Makers of analysers, electron microscopes and small coaters need a turbomolecular pump with its controller built in. It gives their chambers a clean high vacuum, free of oil at the inlet, and works with a small diaphragm backing pump. The user clamps it to the chamber, bolts it to a frame with M8 screws from below, roughs down and starts it by remote contacts or serial line. After stopping, it is vented by hand, without tools.

It stands in room air up to 35 °C, and some users will add their own fan or water plate. Wearing parts are changed from below on site, and the controller must come off without breaking vacuum. If the rotor fails at speed, the pieces must stay inside and the pump must stay on its frame.

The maker is a precision machine shop. Its machine tools cut only metal, so any other hard material is bought to finished size, and milling hours are scarce.

| Target or limit | Value |
|---|---|
| Volume | 1,500 a year |
| Works cost, aim | 2,500 euros |
| Inlet | ISO-K 160: flange 180 x 12 mm, recess 153 mm |
| Outlet | KF 16: flange 30 mm, recess 17.2 mm; also 19.05 mm hose |
| Vent and purge ports | G 1/8 |
| Control sockets | 26-pole D-sub, five-pole M12 |
| Height | at most 215 mm |
| Plan, with fittings | at most 240 x 220 mm |
| Mass | at most 9 kg |
| Nitrogen pumping speed | at least 300 l/s |
| Ultimate pressure | below 5 x 10⁻⁷ mbar |
| Backing pressure | up to 5 mbar |
| Run-up | within 4 minutes |
| Supply | 48 V DC, at most 400 W |
| Hand venting | opens within two turns |
| Service interval | at least 3 years |

**Design reasoning**

**What the brief demands of the rotor**

Nitrogen molecules move at about 475 m/s at room temperature, so the blade tips must come near that. A 128 mm rotor at 60,000 rpm (6,283 rad/s) reaches 0.064 x 6,283 = 402 m/s. Its inertia is estimated at 0.0012 kg m², so it stores ½ x 0.0012 x 6,283² = 24 kJ. If it seizes in an assumed 5 ms, the torque is 0.0012 x 6,283 / 0.005 = 1,500 N m. These figures set the strength of the rotor, the anchors and the housing.

**Design decisions**

1. **Blades above, drag grooves below.** At 5 mbar the free path of nitrogen is about 0.013 mm, far too short for bladed rows alone. Six bladed rows therefore do the high-vacuum work and three drag stages carry the gas up to backing pressure. Blade angles fall from 45° through 30° to 20°: open rows capture, flat rows compress.

2. **Drag stages nested, not stacked.** Gas runs down outside one sleeve, up inside it and down along a second sleeve. Placed end to end, the two inner stages would add about 2 x 36 mm and make the pump 266 mm high against a limit of 215 mm. Grooves are 3.5, 1.8 and 1.2 mm deep in the order of flow, because the gas gets denser. Each gap is 0.4 mm.

3. **Sleeves that hardly grow.** The outer sleeve has a mean radius of 51.25 mm and runs at 322 m/s. In aluminium its stress would be 2,810 x 322² = 291 MPa and it would grow 0.21 mm, half the gap. Carbon fibre tube with a hoop modulus of 150 GPa grows 0.06 mm. The shop cannot cut it, so both tubes are bought ground to size and bonded to an aluminium hub.

4. **Controller on the side.** Its box is 52 mm deep. Under the pump it would bring the height to 246 mm and block the bearing. On the side it gives a plan width of 217 mm. Motor current passes through a sealed feedthrough in the base, so the box comes off with the vacuum intact.

5. **No oil at the inlet.** A main ball bearing at the top would put oil beside the chamber. Actively controlled magnets would avoid oil altogether, but need sensors and amplifiers that the cost aim does not allow. Permanent magnet rings centre the top instead, and one oiled hybrid bearing, 8 x 22 x 7 mm, locates the foot on the backing side. The magnets are unstable axially, so the fixed stack stands 0.3 mm high and loads the bearing with an estimated 68 N. A ring on an M18 x 1 thread with 12 locking holes sets this in steps of 0.08 mm. For a bearing change, a key passes up through the cone nut into a 3 mm hexagon socket in the shaft's foot; held only by its crown, the rotor would need the inlet opened too. The nut is tightened to 2 N m and clamps the bearing with about 2 / (0.2 x 0.006) = 1,700 N. The socket is 4 mm deep and its faces are pressed from their middles to their edges, at most with 2,000 / (2 x 4 x 0.866²) = 333 MPa, while the alloy yields at about 500 MPa.

6. **A safe place to touch.** In a shock a hardened pin meets a dry bearing after 0.15 mm. The rotor tilts about its lower bearing, so the hub then moves 0.15 x 70 / 133 = 0.08 mm in a 0.4 mm gap. The magnets, 0.5 mm apart, move at most 0.17 mm. Movement in the bearing's rubber dampers comes on top.

7. **Rotor built from discs.** A one-piece rotor would need slots only 6 to 8 mm high and up to 44 mm deep between its rows. Six separate discs leave the blades open to the cutter. They are 7075-T6, shrunk 0.05 mm on the radius onto a shaft of the same alloy. The worst mean blade stress, at the inlet roots, is 2,810 x 6,283² x (0.064² - 0.032²) / 2 = 170 MPa. The stress at the disc bores, where shrink fit and spin add up, must still be worked out against the strength of the warm alloy.

8. **Stators without milling.** Six rows in halves make 18,000 pieces a year. Milling them would use scarce hours and break the cost aim. They are stamped from 0.5 mm 5052 sheet with vanes bent up from radial webs. Turned spacers stack them, and a 0.8 mm seam left open between housing and base makes the housing screws clamp the stack.

9. **Aluminium body.** The solid foot of the base alone holds over 500 cm³. In stainless steel it would add 500 x 5.2 g = 2.6 kg and take the pump to 10.3 kg. Housing and base are 6061-T6 cut from solid, which avoids the leaks of porous castings. Ribs shed heat, and four M5 threads at the back take a user's cooler.

10. **Motor sized by run-up.** An estimated 45 mN m brings the rotor to speed in 0.0012 x 6,283 / 0.045 = 168 s. Shaft power at the top is 0.045 x 6,283 = 283 W, which leaves room for losses within 400 W. The two-pole samarium-cobalt magnet is held by a shrunk titanium sleeve.

11. **Venting by fingers.** A screw lifts off an O-ring compressed by 0.5 mm. With a pitch of 0.907 mm it frees the ring in about 0.6 of a turn. Air enters at the foot of the outer drag stage.

**Making**

- Housing: turned and milled from billet, with the magnet post's seat and the stator bore cut in one chucking.
- Base: turned, then milled and drilled with straight crossing passages.
- Rotor discs: turned, then milled by an outside shop on five axes with ball cutters that pass between the roots.
- Shaft, hub, drag stators, spacers, post, nuts and port screws: turned. Shaft and hub carry rings of M2 holes for balance weights. The socket in the shaft's foot is broached on the lathe.
- Touchdown pin: turned, hardened and ground.
- Motor core: stamped 0.2 mm laminations, bonded and epoxy-coated.
- Knob and outlet claw: moulded in glass-filled nylon, with draft. Felts: die cut.
- Drive box: extruded 6063 channel. Lid and panels: laser cut.
- Bought: bearings, magnets, carbon tubes, O-rings, springs, feedthrough, sockets and screws.

**Assembly**

1. Shrink the touchdown pin and bearing magnets into the shaft, then the discs and hub onto it. Bond the sleeves and motor magnet, then balance in two planes.
2. Bond the wound core into the base. Fit the feedthrough and both drag stators.
3. Lower the rotor in. From below fit holder, dampers, bearing, cone nut and clamp disc.
4. Working upward, slide in each pair of stator halves and drop a spacer over it.
5. Fix the magnet post in the housing, lower the housing and tighten its eight screws. Set the magnet offset through the inlet and lock it.
6. Fit felts, cover, feet, outlet, purge plug and vent screw.
7. Mount the box, board and panels. Leak-test and time the run-up.

**Check against the brief**

| Target | Verdict |
|---|---|
| 1,500 a year | At risk: disc milling, see below |
| Works cost 2,500 euros | Not costed; served by stamped stators and passive magnets. Bought parts, outside work and shop hours must be added up before series production |
| Inlet, outlet, vent and purge ports, sockets | Met: inlet flange 180 x 12 mm, recess 153 mm; outlet recess 17.2 mm and claw for a 30 mm flange; G 1/8 threads; 26-pole D-sub and five-pole M12; a stub adapts the outlet to 19.05 mm hose |
| Start by remote contacts or serial line | To be tested: the sockets are wired to the board, whose circuit and firmware are not in the model yet |
| Height 215 mm | Met: 194 mm |
| Plan 240 x 220 mm | Met: 217 x 198 mm, including the outlet stub |
| Mass 9 kg | Met: 7.7 kg |
| 300 l/s | To be tested; estimate 360 l/s |
| 5 x 10⁻⁷ mbar | To be tested; designed for 1 x 10⁻⁷ |
| Backing pressure 5 mbar | To be tested; estimate 10 mbar |
| Run-up 4 minutes | To be tested; 168 s worked out |
| 48 V, 400 W | To be tested; 330 W peak expected |
| Vent within two turns | Met: about 0.6 of a turn; finger torque to be tested |
| Service after 3 years | To be tested; estimate four years |
| Service from below | To be tested: felts and bearing are reached by taking off the 64 mm cover, and a key in the shaft's foot holds the rotor while the cone nut is turned. A trial bearing change must prove it. The mounting drawing, still to be made, must call for a 70 mm opening in the frame under the cover |
| Controller off under vacuum | Met: once unplugged and unscrewed, the box lifts off with its 35 mm window passing over the 34 mm feedthrough, which stays screwed to the base |
| No oil at the inlet; room air at 35 °C | To be tested: residual gas at the inlet; temperatures of bearing, motor and board |
| Rotor failure | To be tested |

The weak spots:

- **Disc milling.** Each disc takes an estimated two hours on this shop's machines. That is 12 hours a pump and 18,000 hours a year, so the turned discs go to a shop with faster machines for milling. That shop is still to be found, and its price must be counted against the cost aim.
- **Containment.** The housing wall is about 4 mm at its thinnest, just below the upper shoulder. Only a burst test can show that it holds 24 kJ, and no pump may be delivered before it is passed. If the wall fails, the spacers inside it must be turned from stainless steel and the housing's waist below the flange left full, because most of the top disc's blade height lies above the spacers. Together that adds 124 x 5.2 + 60 x 2.7 g = 0.81 kg.
- **Anchors.** At 1,500 N m each M8 screw carries 1,500 / (4 x 0.0556) = 6.7 kN, and each M5 housing screw 1,500 / (8 x 0.078) = 2.4 kN. Both rest on the assumed stopping time, so the torque must be measured in the burst test and the screws checked against it.
- **Winding.** Copper fills under half of each lined slot, which eases winding but costs some efficiency. The copper loss during run-up must be worked out against the 400 W and the heat that the winding can bear.

The burst test and the trial bearing change hold up the release of the model that follows; the disc milling holds up only series production.

design.py (build123d, millimetres) builds the pieces and their assembly, and ends with product, the parts list, where each made piece names the folder of its shop programs. Its other words: bodies: what moves as one, the first standing still; joins: how the copies of a body hold; joints: a tree, each at 0 in the pose drawn; holds_by: the pair that keeps a setting, or hand, or load; stops: copies that meet at the end of a range; order: each copy with the way it comes from, and how far; show: about six seconds of the product at work; comes_out: pulls right out; in_place: wound, tied or threaded where it sits; yearly: how many are made in a year; spec: the ratings, loads, sizes and flows of such a product; harnesses: wires and cables with their ends, holds and runs, cut to length. Part 1 of 2:

FILE: design.py
"""Turbomolecular drag pump, DN 160 ISO-K, with its drive on the side. Seen from the inlet, the rotor turns clockwise."""

from collections import namedtuple
from itertools import accumulate
from math import cos, radians, sin, tan

from build123d import *


# Profiles are corners (radius, height), outlines corners (x, y); a third number rounds the corner.
# Housing and base are drawn at their heights above the floor.

# Body
FOOT, LEDGE, SEAM, TOP = 3, 45, 66, 194
SEAM_GAP = 0.8  # stays open over the shortest stator stack, so that the housing screws clamp it
BODY_R, FLAT = 85, 75
BREAK, SEAM_BREAK = 0.3, 0.2  # chamfers on the edges that a hand meets
BORE_R, SLIP, PRESS, RACE_FIT = 69, 0.04, 0.02, 0.003
BOLT_R, BOLT_SPREAD = 78, 6
BOLTS = [(BOLT_R * cos(radians(a + s)), BOLT_R * sin(radians(a + s))) for a in range(45, 360, 90) for s in (-BOLT_SPREAD, BOLT_SPREAD)]
BAND_Z, BAND_H, BAND_T = 76.5, 20, 0.2
FEET_R = 54
ANCHORS = [(x, y) for x in (-28, 28) for y in (-48, 48)]  # M8 from below, for the torque of a rotor crash
COOLER_BOLTS, EARTH = [(x, z) for x in (-25, 25) for z in (26, 56)], (-25, 12)  # M5 for a fan or water block and M4 to earth, at the back

# Bladed stages, from the bottom up
Stage = namedtuple("Stage", "blades angle height thick root collar bore slot vanes vane_angle")
LOWER = Stage(blades=30, angle=20, height=4, thick=0.8, root=46, collar=20, bore=12.25, slot=6, vanes=16, vane_angle=20)
MIDDLE = Stage(blades=28, angle=30, height=6, thick=1, root=38, collar=20, bore=12.5, slot=7, vanes=18, vane_angle=30)
INLET = Stage(blades=24, angle=45, height=10, thick=0.9, root=32, collar=28, bore=20, slot=8, vanes=20, vane_angle=40)
STAGES = [LOWER, LOWER, MIDDLE, MIDDLE, INLET, INLET]
HUB_TOP, HUB_SEAT, TIP_R, LEAD_IN = 95, 12, 64, 0.5
SHRINK, MAGNET_FIT = 0.05, 0.04  # on the radius; at full speed a bore grows 0.02 to 0.04 on average, and the magnets stay in compression
STAGE_Z = list(accumulate((s.slot + s.height for s in STAGES), initial=HUB_TOP))
AXIAL_GAP, SPACER_R, SPACER_STEP, SPACER_LIP = 1, 64.8, 67.5, 2
SHEET, WEB, SLIT, VANE_TIP, VANE_MARGIN, BEND_R, BEND_K = 0.5, 1.2, 0.6, 63, 1.5, 0.5, 0.38
STATOR_R, SPLIT = SPACER_STEP - 0.2, 0.1
STATOR_Z = [z + AXIAL_GAP for z in STAGE_Z[:-1]]
SHOULDER = STATOR_Z[-1] + LOWER.slot + LOWER.height

# Housing. Inlet: ISO 1609, DN 160 ISO-K
FLANGE_R, FLANGE_Z, RECESS_R, RECESS_Z = 90, TOP - 12, 76.5, TOP - 4.5
CLAW_GROOVE = [(82.5, FLANGE_Z), (87.5, FLANGE_Z), (87.5, FLANGE_Z + 2), (82.5, FLANGE_Z + 2)]
RIM_GROOVE = (88.5, TOP - 7, 3)  # root radius, lower flank, width
STRUT_Z, STRUT_TOP, STRUT_W, STRUT_HUB, WINDOW_R, PILOT_R, PILOT_H = 181, 189, 6, 9.5, 7, 6, 4.5
STRUTS = (90, 210, 330)
FLAT_TOP = 145
RIBS = [(BODY_R, 98, 1), (70.5, 104.5, 3), (84, 110.5, 1), (84, 113.5, 1), (70, 119, 3), (83, 124.5, 1), (83, 127.5, 1), (70, 132.5, 3),
        (81.5, 137.5, 1), (81.5, 140, 1), (71.5, FLAT_TOP, 3), (79.5, 149.5, 1), (77.5, 159, 30), (72, 172.5, 4), (80, FLANGE_Z, 3)]
FLANGE = [(FLANGE_R - BREAK, FLANGE_Z), (FLANGE_R, FLANGE_Z + BREAK), (FLANGE_R, TOP - BREAK), (FLANGE_R - BREAK, TOP)]
HOUSING_MOUTH = [(RECESS_R + BREAK, TOP), (RECESS_R, TOP - BREAK), (RECESS_R, RECESS_Z), (72, RECESS_Z), (SPACER_R, STRUT_TOP), (0, STRUT_TOP)]
HOUSING_BORE = [(BORE_R + 0.8, SEAM), (BORE_R, SEAM + 2), (BORE_R, SHOULDER), (SPACER_R, SHOULDER), (SPACER_R, STRUT_Z), (0, STRUT_Z)]

# Drag stages
DRAG_GAP, DRAG_LEAD, DRAG_STARTS, DRAG_WIDTH = 0.4, 80, 10, 6
OUTER_SLEEVE_R, INNER_SLEEVE_R, SLEEVE_T, SLEEVE_Z, BOND = 52, 44, 1.5, 49, 0.03
WELL_R, WELL_Z, SUMP_R, SUMP_Z, SPIGOT_TOP = 61, 45, 48, 40, 76
OUTER_LAND, MIDDLE_LAND, INNER_LAND = OUTER_SLEEVE_R + DRAG_GAP, OUTER_SLEEVE_R - SLEEVE_T - DRAG_GAP, INNER_SLEEVE_R + DRAG_GAP
OUTER_ROOT, MIDDLE_ROOT, INNER_ROOT = OUTER_LAND + 3.5, MIDDLE_LAND - 1.8, INNER_LAND + 1.2
INNER_DRAG_H, HUB_RIM, HUB_WEB, HUB_H = 45, 2, 7, 12
HUB_RECESS = (34, 48, 3)  # inner radius, outer radius, depth
BOSS_R, BOSS_H, SKIRT_R, HUB_BLEND = 20, 10, 38.5, 1.5  # the boss centres the web on the bore, which then grows an even 0.03 at full speed

# Two rings of M2 holes take the rotor's balance weights; a pin spanner holds the shaft by its crown
WEIGHT_HOLES, WEIGHT_L, TOP_WEIGHT_R, HUB_WEIGHT_R, CROWN_R, SPANNER_HOLE = 12, 2.5, 22.5, 40.5, 25, 2.2
CROWN_TOP = STAGE_Z[-1] + WEIGHT_L

# Main bearing, oil and motor
BEARING_Z, BEARING_W, DAMPER = 21, 7, 1.5
CLAMP_D, CLAMP_BORE, CLAMP_H, CLAMP_PINS, CLAMP_TOP = 25, 7.5, 6, 9.7, BEARING_Z - DAMPER
HOLDER_D, HOLDER_R, HOLDER_PINS, HOLDER_Z, HOLDER_SEAT, HOLDER_TOP = 30, 20, 17, CLAMP_TOP - CLAMP_H, 20, 31
COVER_R, COVER_T, COVER_H, COVER_FLOOR, CUP_R, COVER_BOLT_R = 32, 4, 10, 2.5, 21, 26.5
FELT_R, FELT_BORE, FELT_T, WIPER_T, WIPER_W, WIPER_TIP = 17, 8, 3, 2, 4, 5
CONE_H, CONE_FLATS, CONE_FLAT_H, NUT_R, NUT_PILOT = 14, 8, 3.5, 3, 3
KEY_FLATS, KEY_DEEP = 3, 4  # socket in the shaft's foot; a key through the cone nut holds the rotor from below
COLUMN_R, COLUMN_TOP = 32, HUB_TOP - HUB_WEB - 0.8
TROUGH_R, TROUGH_Z, GUARD_R, GUARD_TOP = 25, 33, 10, 47  # the guard keeps the motor leads off the shaft
MOTOR_Z, MOTOR_H, CORE_R, CORE_BORE, SLOTS, SLOT_IN, SLOT_OUT, TOOTH, COIL_END = 52, 22, 27, 10.8, 6, 12.5, 22, 6, 10
LINER = 0.4  # room for the epoxy coat and the resin, all round each slot
POLE_R, POLE_BORE, POLE_CUP = 9, 6, MOTOR_H + 1
SENSOR_R, PIN_PITCH, PIN_L, PHASE_ROW, SENSOR_ROW = 22, 3, 7, -1.5, 2.5

# Magnet bearing. The rings are magnetised along the axis and stacked like pole to like pole, each inner one the same way up as the outer one
# beside it. The inner stack stands higher by the offset, which loads the ball bearing with 68 N
MAGNET_Z, MAGNET_H, MAGNETS, MAGNET_OFFSET, MAGNET_R, POST_R = 158, 4, 4, 0.3, 17, 10.5
PIN_R, PIN_DEPTH, PIN_HOLE, PIN_VENT, TOUCHDOWN = 4, 10, 11.5, 1.25, 0.15
CUP_FLOOR, SHAFT_Z, POST_FOOT, POST_SEAT = 151, 8.5, -28.5, -26.5
SETTING_R, SETTING_H, SETTING_D, SETTING_PINS, SETTING_HOLES = 13.3, 5, 18, 11.2, 12
SETTING_Z = MAGNET_Z + MAGNETS * MAGNET_H + MAGNET_OFFSET
SNAP_GROOVE, SAFETY_Z = (8.3, POST_FOOT + 1, 1.3), POST_FOOT + 2.3

# Base and its ports (x, z). Outlet: ISO 2861, DN 16 KF. Vent and purge: ISO 228, G 1/8
FRONT, SIDE, VENT_FACE, VENT_POCKET = -72.5, 65, -43, 16
OUTLET, VENT, PURGE = (7, 25), (52, 19), (-35.5, 28)
G18, G18_PITCH = 9.73, 0.907
KF_R, KF_RIM, KF_TUBE, KF_RECESS, KF_DEEP, KF_WEB, KF_SLOPE = 15, 3, 10, 8.6, 2.5, 3.9, tan(radians(15))
PLINTH = [(-70.5, -51), (-44, FRONT), (36, FRONT), (SIDE, -43.5), (SIDE, 43.5), (30, 78.5)]
DRAIN, LEAD_Z, LEAD_BOLT, LEAD_WINDOW, SEAL_DEEP = (OUTLET[0], -39.5), 31, 13, 17.5, 1.5
BASE_OUTSIDE = [(BODY_R, FOOT), (BODY_R, SEAM - SEAM_GAP), (BORE_R - SLIP, SEAM - SEAM_GAP), (BORE_R - SLIP, SPIGOT_TOP - 1), (BORE_R - 0.5, SPIGOT_TOP),
                (COLUMN_R, SPIGOT_TOP), (COLUMN_R, COLUMN_TOP)]
MOTOR_ROOM = [(CORE_R + 0.5, COLUMN_TOP), (CORE_R, COLUMN_TOP - 1.5), (CORE_R, MOTOR_Z), (TROUGH_R, MOTOR_Z), (TROUGH_R, GUARD_TOP), (8, GUARD_TOP)]
BEARING_ROOM = [(COVER_R + 0.2 + BREAK, FOOT), (COVER_R + 0.2, FOOT + BREAK),
                (COVER_R + 0.2, FOOT + COVER_T), (CUP_R + 0.5, FOOT + COVER_T), (CUP_R, FOOT + COVER_T + 1), (CUP_R, HOLDER_Z),
                (HOLDER_R, HOLDER_Z), (HOLDER_R, HOLDER_SEAT), (HOLDER_D / 2, HOLDER_SEAT), (HOLDER_D / 2, HOLDER_TOP + 0.5), (8, HOLDER_TOP + 0.5)]
SPIGOT_GROOVE, BASE_RELIEF = (BORE_R - 2.3, SEAM + 3, 4), (HOLDER_D / 2 + 0.2, HOLDER_TOP - 1.5, 2)

# Outlet claw, vent knob
CLAW_TILT, CLAW_BOLT, CLAW_H, DRAFT = 23, 23, 11, 1
SHUT_OFF = 4  # draft of the claw's hollow, whose core runs on beyond it and shuts on the cavity
CLAW_BOLTS = [(OUTLET[0] + r * cos(radians(CLAW_TILT)), OUTLET[1] + r * sin(radians(CLAW_TILT))) for r in (-CLAW_BOLT, CLAW_BOLT)]
CLAW = [(-9, -19.5, 10), (9, -19.5, 10), (29.5, -8.5, 12), (29.5, 8.5, 7), (10.3, 8.5, 4), (10.3, -10.3, 10), (-10.3, -10.3, 10), (-10.3, 12, 4),
        (-18.5, 12, 3), (-18.5, 6, 1.5), (-29.5, 6, 3), (-29.5, -8.5, 12)]
CLAW_HOLLOW = [(-8.5, -17, 8), (8.5, -17, 8), (25, -8, 1), (25, -5.2, 1), (17.5, -5.2, 5), (17.5, 5.2, 5), (35, 5.2), (35, 15),
               (-35, 15), (-35, 5.2), (-17.5, 5.2, 5), (-17.5, -5.2, 5), (-25, -5.2, 1), (-25, -8, 1)]
KNOB_LOBES, KNOB_TIP, KNOB_ROOT, KNOB_H, KNOB_WALL, KNOB_TURN, KNOB_Z = 8, 13.7, 10.8, 12, 3, 7, 35

# Drive. Places on its panel are (x, z) from the panel's middle
BOX_W, BOX_H, BOX_Z, PANEL_T, PANEL_R, CORNER = 52, 131, 69.5, 2.5, 1, 4
BOX_L, BOX_WALL, RAIL, RAIL_W, LID_T, LID_H, LID_IN = 135, 3, 3, 6, 2, 116, 1.5
LID_X, LID_DROP, LID_SCREWS = LID_IN + LID_T / 2 - BOX_W / 2, 0.45, (-40, 40)  # two set screws press the lid into its lower groove and earth it
RAIL_SHORT = 5  # the rails end behind the nuts of the sockets
BOX_X, LID_L = -FLAT - BOX_W / 2, BOX_L - 0.5
CORNERS = [(i * (BOX_W / 2 - CORNER), j * (BOX_H / 2 - CORNER)) for i in (-1, 1) for j in (-1, 1)]
BOX_BOLTS = [(y, z) for y in (-28, 28) for z in (18, 48)]
SOCKETS = [(-10.5, 47.5), (12.5, 47.5), (12.5, 20.5), (12.5, -7)]
DSUB, DSUB_POSTS, LAMP, POWER, POWER_PITCH = (-12, 9), 33.32, (19, 32), (5.5, -38), 19
POWER_BOLTS = [(POWER[0] + i * POWER_PITCH / 2, POWER[1] + j * POWER_PITCH / 2) for i in (-1, 1) for j in (-1, 1)]
DSUB_BOLTS = [(DSUB[0], DSUB[1] + j * DSUB_POSTS / 2) for j in (-1, 1)]
PANEL_HOLES = [(*at, d) for places, d in [(SOCKETS, 12.4), (DSUB_BOLTS, 3.4), ([LAMP], 5.3), ([POWER], 19.6)] for at in places]
BOARD_L, BOARD_W, BOARD_T, BOARD_Y, BOARD_Z = 104, 68, 1.6, 13, 90
BOARD_HOLES = [(i * (BOARD_L / 2 - 4), j * (BOARD_W / 2 - 4)) for i in (-1, 1) for j in (-1, 1)]
BOARD_BOLTS = [(BOARD_Y - x, BOARD_Z + y) for x, y in BOARD_HOLES]
RAILS = [(BOX_W / 2 - BOX_WALL - RAIL / 2, z - BOX_Z) for _, z in BOARD_BOLTS[:2]]
PAD, PAD_AT = (44, 20, 3.5), (-22, -6)

# Turned pieces: outside and inside from the bottom up, grooves as (root radius, lower flank, width)
# The shaft's seats step up, so that each kind of disc slides freely as far as its own
SEATS = [(HUB_SEAT, HUB_TOP - BOSS_H, HUB_TOP - LEAD_IN / 2), (LOWER.bore, HUB_TOP, STAGE_Z[2] - LEAD_IN / 2), (MIDDLE.bore, STAGE_Z[2], STAGE_Z[4])]
SHAFT = [(r, z - SHAFT_Z) for r, z in [
    (NUT_R - 0.4, SHAFT_Z), (NUT_R, SHAFT_Z + 0.4), (NUT_R, BEARING_Z - NUT_PILOT), (3.7, BEARING_Z - NUT_PILOT), (3.99, BEARING_Z - NUT_PILOT + 0.5), (3.99, BEARING_Z),
    (4 + RACE_FIT, BEARING_Z + 0.5), (4 + RACE_FIT, BEARING_Z + BEARING_W), (POLE_BORE - BOND, BEARING_Z + BEARING_W), (POLE_BORE - BOND, MOTOR_Z + POLE_CUP),
    (POLE_R, MOTOR_Z + POLE_CUP), (POLE_R, HUB_TOP - BOSS_H - 3), *[(r + SHRINK, z) for r, *ends in SEATS for z in ends],
    (INLET.bore - 0.3, STAGE_Z[4]), (INLET.bore + SHRINK, STAGE_Z[4] + 1), (INLET.bore + SHRINK, STAGE_Z[-1]), (CROWN_R, STAGE_Z[-1]),
    (CROWN_R, CROWN_TOP - BREAK), (CROWN_R - BREAK, CROWN_TOP)]]
SHAFT_CUP = [(r, z - SHAFT_Z) for r, z in [(PIN_R, CUP_FLOOR), (14.5, CUP_FLOOR), (14.5, MAGNET_Z), (MAGNET_R - MAGNET_FIT, MAGNET_Z), (MAGNET_R - MAGNET_FIT, STAGE_Z[-1]),
                                           (MAGNET_R + LEAD_IN, CROWN_TOP - BREAK), (MAGNET_R + LEAD_IN + BREAK, CROWN_TOP)]]
PIN = [(3.7, 0), (PIN_R + PRESS, 1), (PIN_R + PRESS, PIN_DEPTH), (PIN_R - TOUCHDOWN, PIN_DEPTH + 0.5), (PIN_R - TOUCHDOWN, 20), (3.2, 21)]
HUB = [(INNER_SLEEVE_R - SLEEVE_T - BOND, -HUB_H), (INNER_SLEEVE_R - SLEEVE_T - BOND, -HUB_WEB), (OUTER_SLEEVE_R - SLEEVE_T - BOND, -HUB_WEB),
       (OUTER_SLEEVE_R - SLEEVE_T - BOND, -HUB_RIM), (OUTER_SLEEVE_R, -HUB_RIM), (OUTER_SLEEVE_R, 0)]
HUB_BORE = [(SKIRT_R, -HUB_H), (SKIRT_R, -HUB_WEB, HUB_BLEND), (BOSS_R, -HUB_WEB, HUB_BLEND), (BOSS_R, -BOSS_H),
            (HUB_SEAT, -BOSS_H), (HUB_SEAT, -LEAD_IN), (HUB_SEAT + LEAD_IN, 0)]
DRAG_TOP, DRAG_FOOT = STATOR_Z[0] - SPIGOT_TOP, SLEEVE_Z - SPIGOT_TOP
OUTER_DRAG = [(WELL_R - 0.5, DRAG_FOOT), (WELL_R - SLIP, DRAG_FOOT + 1), (WELL_R - SLIP, 0), (BORE_R - 0.1, 0), (BORE_R - 0.1, DRAG_TOP - SPACER_LIP),
              (SPACER_STEP - 0.1, DRAG_TOP - SPACER_LIP), (SPACER_STEP - 0.1, DRAG_TOP)]
OUTER_DRAG_BORE = [(OUTER_LAND, DRAG_FOOT), (OUTER_LAND, DRAG_TOP - 4), (58, DRAG_TOP - 4), (SPACER_R, DRAG_TOP - 1), (SPACER_R, DRAG_TOP)]
# Where the lands run out, a cutter is sunk into their feather ends and leaves them 1 thick: (height of the face, angle of the first cut)
TRIM_D, TRIM_DEEP, TRIM_BACK, TRIM_R = 6, 1.5, 2, (OUTER_LAND + OUTER_ROOT) / 2
LAND_RISE = OUTER_DRAG_BORE[1][1] - DRAG_FOOT + DRAG_LEAD / DRAG_STARTS - DRAG_WIDTH
TRIMS = [(DRAG_FOOT, TRIM_BACK), (OUTER_DRAG_BORE[1][1], 360 * LAND_RISE / DRAG_LEAD - TRIM_BACK)]
INNER_DRAG = [(SUMP_R - 0.3, 0), (SUMP_R + SHRINK, 0.8), (SUMP_R + SHRINK, 8), (MIDDLE_LAND, 10), (MIDDLE_LAND, INNER_DRAG_H)]
POST = [(13.5, POST_FOOT), (13.5, POST_SEAT), (POST_R - 0.02, POST_SEAT), (POST_R - 0.02, -8), (SETTING_D / 2, -8), (SETTING_D / 2, -0.6), (SETTING_D / 2 - 0.6, 0),
        (PILOT_R + PRESS / 2, 0), (PILOT_R + PRESS / 2, PILOT_H - 1), (PILOT_R - 0.3, PILOT_H - 0.5)]
POST_BORE = [(8 - RACE_FIT, POST_FOOT), (8 - RACE_FIT, SAFETY_Z + 5), (7, SAFETY_Z + 5), (7, POST_FOOT + 11), (0, POST_FOOT + 11)]
POST_RELIEF = (SETTING_D / 2 - 0.7, -8, 2)
COVER_RING = (MAGNET_R, 14.2, 3)  # outer radius, inner radius, height
MOTOR_SLEEVE = [(POLE_R + 1, 0), (POLE_R + 1, POLE_CUP)]
MOTOR_SLEEVE_BORE = [(POLE_R + 0.25, 0), (POLE_R - PRESS, 1), (POLE_R - PRESS, MOTOR_H), (8, MOTOR_H), (8, POLE_CUP)]
OUTER_SLEEVE = (OUTER_SLEEVE_R, OUTER_SLEEVE_R - SLEEVE_T, HUB_TOP - HUB_RIM - SLEEVE_Z)
INNER_SLEEVE = (INNER_SLEEVE_R, INNER_SLEEVE_R - SLEEVE_T, HUB_TOP - HUB_WEB - SLEEVE_Z)
CONE = [(4.75, 0), (6, CONE_H)]
CONE_BORE = [(NUT_R, 0), (NUT_R, CONE_H - NUT_PILOT - 0.5), (4, CONE_H - NUT_PILOT - 0.5), (4, CONE_H)]
HOLDER = [(HOLDER_R - 0.02, HOLDER_Z), (HOLDER_R - 0.02, HOLDER_SEAT - 0.5), (HOLDER_R - 0.5, HOLDER_SEAT), (HOLDER_D / 2, HOLDER_SEAT),
          (HOLDER_D / 2, HOLDER_TOP - 3), (HOLDER_D / 2 - 0.8, HOLDER_TOP - 2.2), (HOLDER_D / 2 - 0.8, HOLDER_TOP)]
HOLDER_BORE = [(CLAMP_D / 2, HOLDER_Z), (CLAMP_D / 2, CLAMP_TOP), (11.15, CLAMP_TOP), (11.15, BEARING_Z + BEARING_W + DAMPER), (8, BEARING_Z + BEARING_W + DAMPER), (8, HOLDER_TOP)]
HOLDER_RELIEF, DAMPER_GROOVE, CLAMP_RELIEF = (HOLDER_D / 2 - 0.7, HOLDER_SEAT, 2), (11 + DAMPER, BEARING_Z + 2, 3), (CLAMP_D / 2 + 0.2, CLAMP_TOP - 2, 2)
COVER = [(COVER_R, 0), (COVER_R, COVER_T), (CUP_R - SLIP, COVER_T), (CUP_R - SLIP, COVER_H - 0.5), (CUP_R - 0.5, COVER_H)]
COVER_CUP = [(0, COVER_FLOOR), (FELT_R, COVER_FLOOR), (FELT_R, COVER_H)]
COVER_GROOVE = (CUP_R - SEAL_DEEP, COVER_T + 1.5, 3)
SHAFT_RELIEF = (NUT_R - 0.7, BEARING_Z - NUT_PILOT - SHAFT_Z - 2, 2)

# Port fittings, from the face that seals
STUB_L, STUB_R, STUB_BORE, PORT_L, PORT_TAP, COLLAR_R = 32, 19.05 / 2, 8, 13, 15, 8.25
STUB = [(KF_R, 0), (KF_R, KF_RIM), (STUB_R, KF_RIM + (KF_R - STUB_R) * KF_SLOPE), (STUB_R, STUB_L - 1.5), (STUB_R - 0.5, STUB_L)]
PORT_END = [(4.2, -PORT_L), (G18 / 2, 0.7 - PORT_L), (G18 / 2, 0), (COLLAR_R, 0)]
PORT_RELIEF = (4.2, -2.5, 2.5)
PLUG = [*PORT_END, (COLLAR_R, 11.5), (COLLAR_R - 0.5, 12)]
PLUG_FLATS, PLUG_FLAT_Z, PLUG_FLAT_H = 13, 3, 7  # for a spanner, behind the round face
VENT_HEAD, VENT_BORE, VENT_CROSS = KNOB_Z + KNOB_H - KNOB_WALL, 3, 1.5
VENT_SCREW = [*PORT_END, (COLLAR_R, VENT_HEAD - 0.5), (COLLAR_R - 0.5, VENT_HEAD)]

BASED = (Align.CENTER, Align.CENTER, Align.MIN)
HUNG = (Align.CENTER, Align.CENTER, Align.MAX)


def outline(corners):
    """The face inside these corners."""
    with BuildSketch() as sketch:
        with BuildLine():
            Polyline([c[:2] for c in corners], close=True)
        make_face()
        for x, y, radius in (c for c in corners if len(c) == 3):
            fillet(sketch.vertices().sort_by_distance((x, y, 0))[0], radius)
    return sketch.face()


def section(outside, inside=0):
    """Half the section of a turned piece; inside is a profile or the radius of a plain bore."""
    if not isinstance(inside, list):
        inside = [(inside, outside[0][1]), (inside, outside[-1][1])]
    return Plane.XZ * outline([*outside, *inside[::-1]])


def groove(root, low, width, mouth):
    return section([(mouth, low), (mouth, low + width)], root)


def drafted(corners, height, angle=DRAFT):
    """A moulded prism that narrows upward."""
    with BuildPart() as part:
        extrude(outline(corners), height)
        draft(part.faces().filter_by(Axis.Z, reverse=True), Plane.XY, angle)
    return part.part


def helical_groove(root, mouth, low, high, left=False):
    """One start of a drag stage, running out at both ends."""
    start = low - DRAG_LEAD / DRAG_STARTS
    with BuildPart() as part:
        with BuildLine():
            Helix(DRAG_LEAD, high - start + 1, root, center=(0, 0, start), lefthand=left)
        sweep(groove(root, start, DRAG_WIDTH, mouth), is_frenet=True)
    return part.part


def on_front(place, y=FRONT):
    """The plane of a port; its z points out of the base."""
    return Plane((place[0], y, place[1]), (1, 0, 0), (0, -1, 0))


def on_back(x, z):
    return Plane((x, FLAT, z), (-1, 0, 0), (0, 1, 0))


def on_left(y, z, x=-FLAT):
    return Plane((x, y, z), (0, -1, 0), (-1, 0, 0))


def make_turned(outside, inside=0):
    with BuildPart() as part:
        revolve(section(outside, inside))
    return part.part


def make_ring(outer, inner, height):
    return make_turned([(outer, 0), (outer, height)], inner)


def window():
    """One opening between the inlet's struts, about -y."""
    with BuildSketch() as sketch:
        Circle(SPACER_R - BREAK - 0.2)
        Circle(STRUT_HUB, mode=Mode.SUBTRACT)
        with PolarLocations(SPACER_R / 2, len(STRUTS), STRUTS[0]):
            Rectangle(SPACER_R, STRUT_W, mode=Mode.SUBTRACT)
        fillet([v for v in sketch.vertices() if abs(v.Y) > 0.01], WINDOW_R)
    return sketch.faces().sort_by(Axis.Y)[0]


def make_housing():
    with BuildPart() as part:
        revolve(section([(BODY_R, SEAM), *RIBS, *FLANGE], [*HOUSING_BORE, *HOUSING_MOUTH[::-1]]))
        revolve([Plane.XZ * outline(CLAW_GROOVE), groove(*RIM_GROOVE, FLANGE_R)], mode=Mode.SUBTRACT)
        lips = part.edges(Select.LAST).filter_by(GeomType.CIRCLE)
        chamfer(lips.group_by(Axis.Z)[0] + lips.group_by(SortBy.RADIUS)[-1], BREAK)
        with BuildSketch(Plane.XY.offset(SEAM)):
            with PolarLocations(FLAT, 4):
                Rectangle(BODY_R - FLAT + 1, BODY_R, align=(Align.MIN, Align.CENTER))
        extrude(amount=FLAT_TOP - SEAM, mode=Mode.SUBTRACT)
        chamfer(part.faces().sort_by(Axis.Z)[0].outer_wire().edges(), SEAM_BREAK)
        opening = window()
        with BuildSketch(Plane.XY.offset(STRUT_Z)):
            with PolarLocations(0, len(STRUTS)):
                add(opening)
        extrude(amount=STRUT_TOP - STRUT_Z, mode=Mode.SUBTRACT)
        chamfer(part.edges(Select.LAST).group_by(Axis.Z)[-1], BREAK)
        # Seat and screw of the magnet post, lock screw of the setting ring
        with Locations((0, 0, STRUT_Z)):
            Cylinder(PILOT_R, PILOT_H, align=BASED, mode=Mode.SUBTRACT)
        with Locations((0, 0, STRUT_TOP)):
            CounterSinkHole(2.25, 4.5, STRUT_TOP - STRUT_Z, 90)
            with PolarLocations(SETTING_PINS, 1, STRUTS[0]):
                Hole(1.5, STRUT_TOP - STRUT_Z)
        with Locations([(x, y, SEAM) for x, y in BOLTS]):
            Cylinder(2.5, 12, align=BASED, mode=Mode.SUBTRACT)
            Cylinder(2.1, 15, align=BASED, mode=Mode.SUBTRACT)
    return part.part


def plinth_recess():
    """The room under the ledge, with the chamfer of its edge."""
    with BuildPart() as ledge:
        with BuildSketch(Plane.XY.offset(LEDGE)):
            Circle(BODY_R)
            Rectangle(2 * FLAT, 2 * FLAT, mode=Mode.INTERSECT)
        extrude(amount=SEAM - LEDGE)
        rim = ledge.edges().group_by(Axis.Z)[0]
        chamfer(rim.filter_by_position(Axis.X, PLINTH[1][0], BODY_R).filter_by_position(Axis.Y, -BODY_R, SIDE), BREAK)
    with BuildPart() as part:
        extrude(outline([*PLINTH, (100, 100), (100, -100), (-100, -100)]), LEDGE + BREAK, dir=(0, 0, 1))
        add(ledge.part, mode=Mode.SUBTRACT)
    return part.part


def make_base():
    with BuildPart() as part:
        revolve(section(BASE_OUTSIDE, [*BEARING_ROOM, *MOTOR_ROOM[::-1]]))
        revolve([groove(*SPIGOT_GROOVE, BORE_R), groove(*BASE_RELIEF, 10)], mode=Mode.SUBTRACT)
        # Trough of the motor leads, well of the drag stages
        revolve(section([(TROUGH_R, TROUGH_Z), (TROUGH_R, GUARD_TOP)], GUARD_R), mode=Mode.SUBTRACT)
        revolve(section([(SUMP_R, SUMP_Z), (SUMP_R, WELL_Z), (WELL_R, WELL_Z), (WELL_R, SPIGOT_TOP)], COLUMN_R), mode=Mode.SUBTRACT)
        # Flats
        with BuildSketch():
            with PolarLocations(FLAT, 4):
                Rectangle(BODY_R - FLAT + 1, BODY_R, align=(Align.MIN, Align.CENTER))
        extrude(amount=SEAM, mode=Mode.SUBTRACT)
        chamfer(part.faces().filter_by(Plane.XY).sort_by_distance((FLAT, 0, SEAM))[0].outer_wire().edges(), SEAM_BREAK)
        add(plinth_recess(), mode=Mode.SUBTRACT)
        chamfer(part.faces().sort_by(Axis.Z)[0].outer_wire().edges(), BREAK)
        with BuildSketch(on_front(VENT, VENT_FACE)):
            Circle(VENT_POCKET)
            Rectangle(2 * VENT_POCKET, VENT[1], align=(Align.CENTER, Align.MAX))
        extrude(amount=VENT_FACE - FRONT, mode=Mode.SUBTRACT)
        # Screws from below
        with Locations([Location((x, y, FOOT), (180, 0, 0)) for x, y in BOLTS]):
            CounterBoreHole(2.75, 5, LEDGE - FOOT, SEAM)
        with Locations((0, 0, FOOT + COVER_T)), PolarLocations(COVER_BOLT_R, 3):
            Cylinder(1.5, 8, align=BASED, mode=Mode.SUBTRACT)
            Cylinder(1.25, 10, align=BASED, mode=Mode.SUBTRACT)
        # Ports and passages, as steps of (diameter, depth)
        for planes, steps in [
            ([on_front(OUTLET)], [(2 * KF_RECESS, KF_DEEP), (15, DRAIN[1] - FRONT)]),
            ([Pos(*DRAIN, SUMP_Z)], [(14, SUMP_Z - OUTLET[1])]),
            ([on_front(at) for at in CLAW_BOLTS] + [on_back(*at) for at in COOLER_BOLTS], [(5, 11), (4.2, 14)]),
            ([on_front(PURGE)], [(14, SEAL_DEEP), (G18, PORT_TAP), (8.8, -FRONT)]),
            ([on_front(VENT, VENT_FACE)], [(14, SEAL_DEEP), (G18, PORT_TAP), (8.8, 3 - VENT_FACE)]),
            ([Pos(VENT[0], 0, WELL_Z)], [(6, WELL_Z - VENT[1])]),
            ([on_left(0, LEAD_Z)], [(18, SEAL_DEEP), (12, FLAT - 18)]),
            ([on_left(y, LEAD_Z) for y in (-LEAD_BOLT, LEAD_BOLT)], [(3, 7), (2.5, 9)]),
            ([on_left(*at) for at in BOX_BOLTS] + [on_back(*EARTH)], [(4, 9), (3.3, 11)]),
            ([Location((*at, FOOT), (180, 0, 0)) for at in ANCHORS], [(8, 14), (6.8, 17)]),
        ]:
            with Locations(planes):
                for d, depth in steps:
                    Cylinder(d / 2, depth, align=HUNG, mode=Mode.SUBTRACT)
    return part.part


def make_band():
    with BuildPart() as part:
        with BuildSketch() as body:
            Circle(BODY_R)
            Rectangle(2 * FLAT, 2 * FLAT, mode=Mode.INTERSECT)
            bare = body.sketch
            offset(amount=BAND_T)
            add(bare, mode=Mode.SUBTRACT)
            split(bisect_by=Plane.YZ.offset(1 - FLAT))
        extrude(amount=BAND_H)
    return part.part


def disc_blank(stage):
    return [(stage.collar, 0), (stage.collar, stage.slot, 1), (TIP_R, stage.slot), (TIP_R, stage.slot + stage.height)]


def disc_bore(stage):
    top = stage.slot + stage.height
    return [(stage.bore, 0), (stage.bore, top - LEAD_IN), (stage.bore + LEAD_IN, top)]


def make_rotor_disc(stage):
    with BuildPart() as blade:
        with BuildSketch(Plane.YZ.offset(stage.root - 2)):
            with Locations((0, stage.slot + stage.height / 2)):
                Rectangle(stage.height / sin(radians(stage.angle)), stage.thick, rotation=-stage.angle)
        extrude(amount=TIP_R - stage.root + 3)
    with BuildPart() as part:
        Cylinder(stage.root, stage.slot + stage.height, align=BASED)
        with PolarLocations(0, stage.blades):
            add(blade.part)
        revolve(section(disc_blank(stage), disc_bore(stage)), mode=Mode.INTERSECT)
    return part.part


def vane_pitch(stage):
    return (180 - 2 * VANE_MARGIN) / stage.vanes


def vane_outline(stage, inset):
    """A stator's window beside the web along +x; set in by the slit, the flat vane in it."""
    pitch = radians(vane_pitch(stage))
    inner, outer = stage.root + inset, VANE_TIP - inset
    far = [(x, x * tan(pitch) - (WEB / 2 + inset) / cos(pitch)) for x in (outer, inner)]
    return [(outer, WEB / 2), *far, (inner, WEB / 2)]


def bend_allowance(stage):
    return radians(stage.vane_angle) * (BEND_R + BEND_K * SHEET)


def make_stator_half(stage):
    # Vanes are bent up from radial webs instead of twisted
    hinge = Axis((0, WEB / 2, SHEET + BEND_R), (1, 0, 0))
    leaf = [(x, max(y - bend_allowance(stage), WEB / 2)) for x, y in vane_outline(stage, SLIT)]
    with BuildPart() as vane:
        flat = extrude(outline(leaf), SHEET, dir=(0, 0, 1), mode=Mode.PRIVATE)
        revolve(flat.faces().sort_by(Axis.Y)[0], hinge, stage.vane_angle)
        add(flat.rotate(hinge, stage.vane_angle))
    pattern = (0, stage.vanes, VANE_MARGIN, 180 - 2 * VANE_MARGIN)
    opening = outline(vane_outline(stage, 0))
    with BuildPart() as part:
        with BuildSketch():
            Circle(STATOR_R)
            Circle(stage.collar + 1, mode=Mode.SUBTRACT)
            split(bisect_by=Plane.ZX.offset(SPLIT))
            with PolarLocations(*pattern):
                add(opening, mode=Mode.SUBTRACT)
        extrude(amount=SHEET)
        with PolarLocations(*pattern):
            add(vane.part)
    return part.part


def spacer_profiles(stage):
    """The ring bears on a stator at z = 0; its lip goes over the halves and the ring below."""
    top = stage.slot + stage.height - SHEET
    return ([(BORE_R - SLIP, -SPACER_LIP), (BORE_R - SLIP, top - SPACER_LIP), (SPACER_STEP - 0.1, top - SPACER_LIP), (SPACER_STEP - 0.1, top)],
            [(SPACER_STEP, -SPACER_LIP), (SPACER_STEP, 0), (SPACER_R, 0), (SPACER_R, top)])


def make_spacer(stage):
    return make_turned(*spacer_profiles(stage))


def make_hub():
    inner, outer, depth = HUB_RECESS
    with BuildPart() as part:
        revolve(section(HUB, HUB_BORE))
        revolve(groove(inner, -depth, depth, outer), mode=Mode.SUBTRACT)
        with Locations((0, 0, -HUB_H)), PolarLocations(HUB_WEIGHT_R, WEIGHT_HOLES):
            Cylinder(1, WEIGHT_L + 0.6, align=BASED, mode=Mode.SUBTRACT)
            Cylinder(0.8, WEIGHT_L + 1.5, align=BASED, mode=Mode.SUBTRACT)
    return part.part


def make_outer_drag_stator():
    channel = helical_groove(OUTER_ROOT, OUTER_LAND - 1, DRAG_FOOT, DRAG_TOP)
    with BuildPart() as part:
        revolve(section(OUTER_DRAG, OUTER_DRAG_BORE))
        with PolarLocations(0, DRAG_STARTS):
            add(channel, mode=Mode.SUBTRACT)
        for z, start in TRIMS:
            with Locations((0, 0, z)), PolarLocations(TRIM_R, DRAG_STARTS, start):
                Cylinder(TRIM_D / 2, 2 * TRIM_DEEP, mode=Mode.SUBTRACT)
    return part.part


def make_inner_drag_stator():
    rising = helical_groove(MIDDLE_ROOT, MIDDLE_LAND + 1, 0, INNER_DRAG_H, left=True)
    falling = helical_groove(INNER_ROOT, INNER_LAND - 1, 0, INNER_DRAG_H)
    with BuildPart() as part:
        revolve(section(INNER_DRAG, INNER_LAND))
        with PolarLocations(0, DRAG_STARTS):
            add(rising, mode=Mode.SUBTRACT)
            add(falling, mode=Mode.SUBTRACT)
    return part.part


def make_shaft():
    floor = CUP_FLOOR - SHAFT_Z
    with BuildPart() as part:
        revolve(section(SHAFT, [(0, 0), (0, floor - PIN_HOLE), (PIN_R, floor - PIN_HOLE), *SHAFT_CUP]))
        revolve(groove(*SHAFT_RELIEF, 3), mode=Mode.SUBTRACT)
        with BuildSketch():
            RegularPolygon(KEY_FLATS / 2, 6, major_radius=False)
        extrude(amount=KEY_DEEP, mode=Mode.SUBTRACT)
        Cylinder(KEY_FLATS / 2 - 0.05, KEY_DEEP + 1.5, align=BASED, mode=Mode.SUBTRACT)  # drilled ahead of the broach
        with Locations((0, 0, CROWN_TOP - SHAFT_Z)):
            with PolarLocations(TOP_WEIGHT_R, WEIGHT_HOLES):
                Hole(1)
            with PolarLocations(TOP_WEIGHT_R, 2, 180 / WEIGHT_HOLES):
                Hole(SPANNER_HOLE / 2)
    return part.part


def make_post():
    # A piece of its own in the struts' hub
    with BuildPart() as part:
        revolve(section(POST, [*POST_BORE, (0, POST[-1][1])]))
        revolve([groove(*SNAP_GROOVE, 7), groove(*POST_RELIEF, POST_R)], mode=Mode.SUBTRACT)
        with Locations((0, 0, POST[-1][1])):
            Hole(2, 10)
            Hole(1.65)
    return part.part


def make_setting_ring():
    """A pin key turns it from the inlet, between the struts, in the closed pump; the lock screw then enters one of its holes."""
    with BuildPart() as part:
        Cylinder(SETTING_R, SETTING_H, align=BASED)
        Hole(SETTING_D / 2)
        with PolarLocations(SETTING_PINS, SETTING_HOLES):
            Hole(SPANNER_HOLE / 2)
    return part.part


def make_cone_nut():
    with BuildPart() as part:
        revolve(section(CONE, CONE_BORE))
        with BuildSketch():
            Circle(CONE_FLATS)
            RegularPolygon(CONE_FLATS / 2, 6, major_radius=False, mode=Mode.SUBTRACT)
        extrude(amount=CONE_FLAT_H, mode=Mode.SUBTRACT)
    return part.part


def make_bearing_holder():
    """Drawn at its height above the floor. Screwed out from below, it draws a worn bearing off the shaft."""
    with BuildPart() as part:
        revolve(section(HOLDER, HOLDER_BORE))
        revolve([groove(*HOLDER_RELIEF, HOLDER_R), groove(*DAMPER_GROOVE, 10), groove(*CLAMP_RELIEF, 10)], mode=Mode.SUBTRACT)
        with Locations((0, 0, HOLDER_SEAT)), PolarLocations(HOLDER_PINS, 2):
            Hole(1.6)
    return part.part


def make_clamp_disc():
    with BuildPart() as part:
        Cylinder(CLAMP_D / 2, CLAMP_H, align=BASED)
        Hole(CLAMP_BORE)
        with PolarLocations(CLAMP_PINS, 2):
            Cylinder(SPANNER_HOLE / 2, 3, align=BASED, mode=Mode.SUBTRACT)
    return part.part


def make_cover():
    with BuildPart() as part:
        revolve(section(COVER, [(0, 0), *COVER_CUP]))
        revolve(groove(*COVER_GROOVE, CUP_R), mode=Mode.SUBTRACT)
        with Locations(Rot(180, 0, 0)), PolarLocations(COVER_BOLT_R, 3):
            CounterSinkHole(1.7, 3.4, COVER_T, 90)
        with PolarLocations(COVER_BOLT_R, 2, 90):  # M4 jacking threads, outside the seal
            Hole(2)
    return part.part


def make_wiper():
    with BuildPart() as part:
        with BuildSketch():
            Circle(FELT_R)
            Circle(FELT_BORE, mode=Mode.SUBTRACT)
            with PolarLocations(WIPER_TIP, 2):
                Rectangle(FELT_BORE, WIPER_W, align=(Align.MIN, Align.CENTER))
        extrude(amount=WIPER_T)
    return part.part


def motor_slots(liner=0):
    with BuildSketch() as sketch:
        Circle(SLOT_OUT - liner)
        Circle(SLOT_IN + liner, mode=Mode.SUBTRACT)
        with PolarLocations(SLOT_OUT / 2, SLOTS):
            Rectangle(SLOT_OUT + 1, TOOTH + 2 * liner, mode=Mode.SUBTRACT)
    return sketch.sketch


def make_core():
    slots = motor_slots()
    with BuildPart() as part:
        with BuildSketch():
            Circle(CORE_R - BOND)
            Circle(CORE_BORE, mode=Mode.SUBTRACT)
            add(slots, mode=Mode.SUBTRACT)
            with PolarLocations(SLOT_IN, SLOTS, 180 / SLOTS):
                Rectangle(5, 2, mode=Mode.SUBTRACT)
        extrude(amount=MOTOR_H)
    return part.part


def make_winding():
    """Its upper end turns lie on the core."""
    slots = motor_slots(LINER)
    with BuildPart() as part:
        with BuildSketch(Plane.XY.offset(-1)):
            add(slots)
        extrude(amount=MOTOR_H + 1)
        with BuildSketch(Plane.XY.offset(-COIL_END), Plane.XY.offset(MOTOR_H)):
            Circle(SLOT_OUT + 2)
            Circle(SLOT_IN - 0.5, mode=Mode.SUBTRACT)
        extrude(amount=COIL_END - 1)
    return part.part


def make_outlet_stub():
    """Adapts the DN 16 KF wall port to a 3/4 inch hose or quick coupling. The flange of a KF line goes under the claw in its place."""
    return make_turned(STUB, [(KF_RECESS, 0), (KF_RECESS, KF_DEEP), (STUB_BORE, KF_DEEP), (STUB_BORE, STUB_L)])


def claw_core():
    """Hollow, seat and screw holes of the claw."""
    seat = KF_WEB + KF_RIM
    with BuildPart() as part:
        add(drafted(CLAW_HOLLOW, seat, SHUT_OFF))
        with Locations((0, 0, seat)):  # bears on the 15 degree back of a DN 16 KF flange
            Cone(KF_R, KF_TUBE, (KF_R - KF_TUBE) * KF_SLOPE, align=BASED)
        with BuildSketch():
            with PolarLocations(CLAW_BOLT, 2):
                Circle(2.9)
        extrude(amount=CLAW_H, taper=DRAFT)
    return part.part


def make_claw():
    with BuildPart() as part:
        add(drafted(CLAW, CLAW_H))
        add(claw_core(), mode=Mode.SUBTRACT)
    return part.part


def make_plug():
    with BuildPart() as part:
        revolve(section(PLUG))
        revolve(groove(*PORT_RELIEF, COLLAR_R), mode=Mode.SUBTRACT)
        with Locations((0, 0, PLUG_FLAT_Z)), PolarLocations(PLUG_FLATS, 2):
            Box(PLUG_FLATS, PLUG_FLATS, PLUG_FLAT_H, align=BASED, mode=Mode.SUBTRACT)
    return part.part


def make_vent_screw():
    with BuildPart() as part:
        revolve(section(VENT_SCREW))
        revolve(groove(*PORT_RELIEF, COLLAR_R), mode=Mode.SUBTRACT)
        Cylinder(VENT_BORE / 2, PORT_L, align=HUNG, mode=Mode.SUBTRACT)
        with Locations(Plane.YZ.shift_origin((0, 0, PORT_RELIEF[1] / 2))):
            Cylinder(VENT_CROSS / 2, G18, mode=Mode.SUBTRACT)
    return part.part


def make_knob():
    turns = [radians(180 * k / KNOB_LOBES) for k in range(2 * KNOB_LOBES)]
    star = [(r * cos(a), r * sin(a), blend) for a, (r, blend) in zip(turns, [(KNOB_TIP, 2), (KNOB_ROOT, 4)] * KNOB_LOBES)]
    with BuildPart() as part:
        add(drafted(star, KNOB_H))
        fillet(part.edges().group_by(Axis.Z)[-1], 0.8)
        revolve(Pos(0, 0, -KNOB_Z) * section(VENT_SCREW), mode=Mode.SUBTRACT)
    return part.part


def box_section():
    """A channel with screw bosses, two rails for the board and grooves for the lid."""
    w, h = BOX_W / 2, BOX_H / 2
    with BuildSketch() as sketch:
        Rectangle(BOX_W, BOX_H)
        with Locations((-BOX_WALL, 0)):
            Rectangle(BOX_W, BOX_H - 2 * BOX_WALL, mode=Mode.SUBTRACT)
        with Locations(CORNERS):
            Rectangle(7, 7)
        with Locations([(3 - w, j * (h - 5)) for j in (-1, 1)]):
            Rectangle(6, 10)
        with Locations((LID_X, 0)):
            Rectangle(LID_T + 0.6, LID_H + 1, mode=Mode.SUBTRACT)
        with Locations(RAILS):
            Rectangle(RAIL, RAIL_W)
        fillet(sketch.vertices(), 0.5)
    return sketch.face()


def make_box():
    profile = box_section()
    with BuildPart() as part:
        extrude(profile, BOX_L / 2, both=True)
        with Locations([(x, y, end * BOX_L / 2) for x, y in CORNERS for end in (-1, 1)]):
            Cylinder(1.25, 16, mode=Mode.SUBTRACT)
            Cylinder(2.05 / 2, 19, mode=Mode.SUBTRACT)
        with Locations([(x, y, BOX_L / 2) for x, y in RAILS]):
            Box(RAIL, RAIL_W + 2, RAIL_SHORT, align=HUNG, mode=Mode.SUBTRACT)
        with Locations([Plane((LID_X, BOX_H / 2, z), z_dir=(0, 1, 0)) for z in LID_SCREWS]):
            Hole(1.25, 9)
        with BuildSketch(Plane((BOX_W / 2, -BOX_Z, 0), (0, 0, -1), (1, 0, 0))):
            with Locations(BOX_BOLTS):
                Circle(2.25)
            with Locations((0, LEAD_Z)):
                Circle(LEAD_WINDOW)
            with Locations(BOARD_BOLTS):
                Circle(1.5)
        extrude(amount=-BOX_WALL - RAIL, mode=Mode.SUBTRACT)
    return part.part


def make_lid():
    with BuildPart() as part:
        with BuildSketch():
            RectangleRounded(LID_L, LID_H, PANEL_R)
        extrude(amount=LID_T)
    return part.part


def dsub_shell(grow=0):
    """IEC 60807-3, shell size A."""
    return [(-4 - grow, -11.2 - grow, 2), (4 + grow, -12.6 - grow, 2), (4 + grow, 12.6 + grow, 2), (-4 - grow, 11.2 + grow, 2)]


def dsub_cutout():
    """Lets the shell of the plug through."""
    return [(DSUB[0] + x, DSUB[1] + y, r) for x, y, r in dsub_shell(1.2)]


def make_panel(screws, cutouts=(), holes=()):
    with BuildPart() as part:
        with BuildSketch():
            RectangleRounded(BOX_W, BOX_H, PANEL_R)
            for corners in cutouts:
                add(outline(corners), mode=Mode.SUBTRACT)
            for x, y, d in holes:
                with Locations((x, y)):
                    Circle(d / 2, mode=Mode.SUBTRACT)
        extrude(amount=PANEL_T)
        with Locations([(x, y, PANEL_T) for x, y in screws]):
            CounterSinkHole(1.35, 2.8, counter_sink_angle=90)
    return part.part


def make_board():
    with BuildPart() as part:
        Box(BOARD_L, BOARD_W, BOARD_T, align=BASED)
        with Locations(BOARD_HOLES):
            Hole(1.6)
    return part.part


# Bought parts


def make_pad():
    with BuildPart() as part:
        Box(*PAD, align=BASED)
    return part.part


def make_oring(bore, cord):
    with BuildPart() as part:
        Torus((bore + cord) / 2, cord / 2)
    return part.part


def make_screw(d, length, head, key):
    """head: its profile, from the shank to the top."""
    with BuildPart() as part:
        revolve(section([(0.4 * d, -length), (d / 2, 0.1 * d - length), *head]))
        with BuildSketch(Plane.XY.offset(head[-1][1])):
            RegularPolygon(key / 2, 6, major_radius=False)
        extrude(amount=-0.4 * d, mode=Mode.SUBTRACT)
    return part.part


def make_cap_screw(d, length):
    r, key = {3: (2.75, 2.5), 4: (3.5, 3), 5: (4.25, 4)}[d]
    return make_screw(d, length, [(d / 2, 0), (r, 0), (r, 0.9 * d), (0.9 * r, d)], key)


def make_set_screw(d, length, key):
    """From its top face down."""
    return make_screw(d, length, [(d / 2, 0)], key)


def make_lock_screw():
    """ISO 4028 M3 x 10, from the shoulder of its dog point."""
    with BuildPart() as part:
        with Locations((0, 0, 8.5)):
            add(make_set_screw(3, 8.5, 1.5))
        Cylinder(1, 1.5, align=HUNG)
    return part.part


def make_nut(d, flats, height):
    with BuildPart() as part:
        with BuildSketch():
            RegularPolygon(flats / 2, 6, major_radius=False, rotation=30)
            Circle(d / 2, mode=Mode.SUBTRACT)
        extrude(amount=height)
    return part.part


def make_snap_ring():
    with BuildPart() as part:
        revolve(section([(SNAP_GROOVE[0], -1.2), (SNAP_GROOVE[0], 0)], SNAP_GROOVE[0] - 1.4), revolution_arc=330)
    return part.part


def make_centring_ring():
    """DN 16 KF."""
    return make_turned([(8.5, -2), (8.5, 0), (9.2, 0), (9.2, KF_WEB), (8.5, KF_WEB), (8.5, KF_WEB + 2)], 7.8)


def make_feedthrough():
    with BuildPart() as part:
        Cylinder(LEAD_BOLT + 4, 3, align=BASED)
        Cylinder(5.9, 3, align=HUNG)
        with PolarLocations(LEAD_BOLT, 2):
            Hole(1.7)
        for row, count in [(PHASE_ROW, 3), (SENSOR_ROW, 2)]:
            with Locations((0, row)), GridLocations(PIN_PITCH, 1, count, 1):
                Cylinder(0.6, 2 * PIN_L)
    return part.part


def make_socket():
    """IEC 61076-2-101, M12 x 1 female."""
    return make_turned([(6, -11), (6, 0), (8, 0), (8, 5.5), (7.5, 6)], [(4.5, -11), (4.5, 1), (6, 1), (6, 6)])


def make_socket_insert():
    with BuildPart() as part:
        revolve(section([(4.5, -12), (4.5, 1), (6, 1), (6, 2), (4.1, 2), (4.1, 6)]))
        with Locations((0, 0, 6)):
            Hole(0.55, 5)
            with PolarLocations(2.5, 4, 45):
                Hole(0.55, 5)
    return part.part


def make_dsub():
    shell, room = outline(dsub_shell()), outline(dsub_shell(-0.5))
    with BuildPart() as part:
        Box(12.5, 39.2, 3.5, align=HUNG)
        extrude(shell, 6, both=True)
        extrude(room, 6, both=True, mode=Mode.SUBTRACT)
        with GridLocations(1, DSUB_POSTS, 1, 2):
            Hole(1.5)
    return part.part


def make_dsub_insert():
    room = outline(dsub_shell(-0.5))
    with BuildPart() as part:
        extrude(room, 6.2, both=True)
        for x, count in [(-2, 8), (0, 9), (2, 9)]:
            with Locations((x, 0, 6.2)), GridLocations(1, 2.29, 1, count):
                Hole(0.45, 4)
    return part.part


def make_dsub_post():
    with BuildPart() as part:
        with BuildSketch():
            RegularPolygon(2.5, 6, major_radius=False)
        extrude(amount=4)
        Cylinder(1.5, 6, align=HUNG)
        with Locations((0, 0, 4)):
            Hole(1.2, 3.5)
    return part.part


def make_power_inlet():
    with BuildPart() as part:
        Box(25, 25, 3.5, align=HUNG)
        revolve(section([(9.5, 0), (9.5, 11), (8.5, 12)]))
        Hole(6)
        with GridLocations(POWER_PITCH, POWER_PITCH, 2, 2):
            Hole(1.25)
        with Locations((0, -5.5, 8)):
            Box(1.5, 2, 8)
    return part.part


def make_power_insert():
    with BuildPart() as part:
        revolve(section([(6, -10), (6, 4)]))
        with PolarLocations(2.8, 3, 90):
            Cylinder(0.75, 10, align=BASED)
    return part.part


if __name__ == "__main__":
    def up(z):
        return Pos(0, 0, z)

    over = Rot(180, 0, 0)
    outlet, vent, purge = on_front(OUTLET).location, on_front(VENT, VENT_FACE).location, on_front(PURGE).location
    claw, lead = outlet * Rot(0, 0, CLAW_TILT), on_left(0, LEAD_Z).location
    box = on_front((BOX_X, BOX_Z), 0).location
    front, back = box * up(BOX_L / 2), box * over * up(BOX_L / 2)
    board = on_left(BOARD_Y, BOARD_Z, -FLAT - BOX_WALL - RAIL).location
    sockets = [front * Pos(*at, PANEL_T + 1) for at in SOCKETS]
    washer = up(-1) * make_ring(10, 6.2, 1)
    halves = [up(z) * Rot(0, 0, 90 * k + turn) for k, z in enumerate(STATOR_Z) for turn in (0, 180)]
    magnets = [up(MAGNET_Z + k * MAGNET_H) for k in range(MAGNETS)]
    discs, stators, spacers = ({s: make(s) for s in (LOWER, MIDDLE, INLET)} for make in (make_rotor_disc, make_stator_half, make_spacer))
    bolt, m4, m3 = make_cap_screw(5, 30), make_cap_screw(4, 10), make_cap_screw(3, 6)
    panel_screw, inlet_screw = (make_screw(2.5, length, [(1.25, -1.55), (2.8, 0)], 1.5) for length in (8, 6))
    cover_screw = make_screw(3, 10, [(1.5, -1.86), (3.36, 0)], 2)
    post_screw, weight = make_screw(4, 12, [(2, -2.48), (4.48, 0)], 2.5), make_set_screw(2, WEIGHT_L, 0.9)

    claw_screw = make_screw(5, 20, [(2.5, 0), (4.75, 0), (4.75, 0.4), (3.8, 2, 2.5), (2, 2.75)], 3)

    assembly = Compound(children=[
        make_base(),  # Base-1
        make_housing(),  # Housing-1
        up(BAND_Z) * make_band(),  # Label band-1
        *[Pos(*at, LEDGE) * over * bolt for at in BOLTS],  # Housing screw
        up(SPIGOT_GROOVE[1] + 2) * make_oring(133, 3),  # Housing seal-1
        *[up(FOOT) * at * make_turned([(8.4, -FOOT), (10, 0)]) for at in PolarLocations(FEET_R, 4)],  # Foot
        on_back(*EARTH).location * make_ring(4.5, 2.15, 0.8),  # Earth washer-1
        on_back(*EARTH).location * up(0.8) * make_cap_screw(4, 8),  # Earth screw-1
        up(SHAFT_Z) * make_shaft(),  # Shaft-1
        *[up(z) * discs[LOWER] for z in STAGE_Z[0:2]],  # Lower rotor disc
        *[up(z) * discs[MIDDLE] for z in STAGE_Z[2:4]],  # Middle rotor disc
        *[up(z) * Rot(0, 0, 180 * k / INLET.blades) * discs[INLET] for k, z in enumerate(STAGE_Z[4:6])],  # Inlet rotor disc
        *[at * stators[LOWER] for at in halves[0:4]],  # Lower stator half
        *[at * stators[MIDDLE] for at in halves[4:8]],  # Middle stator half
        *[at * stators[INLET] for at in halves[8:12]],  # Inlet stator half
        *[up(STATOR_Z[k] + SHEET) * spacers[LOWER] for k in (0, 1, 5)],  # Low spacer
        *[up(z + SHEET) * spacers[MIDDLE] for z in STATOR_Z[2:4]],  # Middle spacer
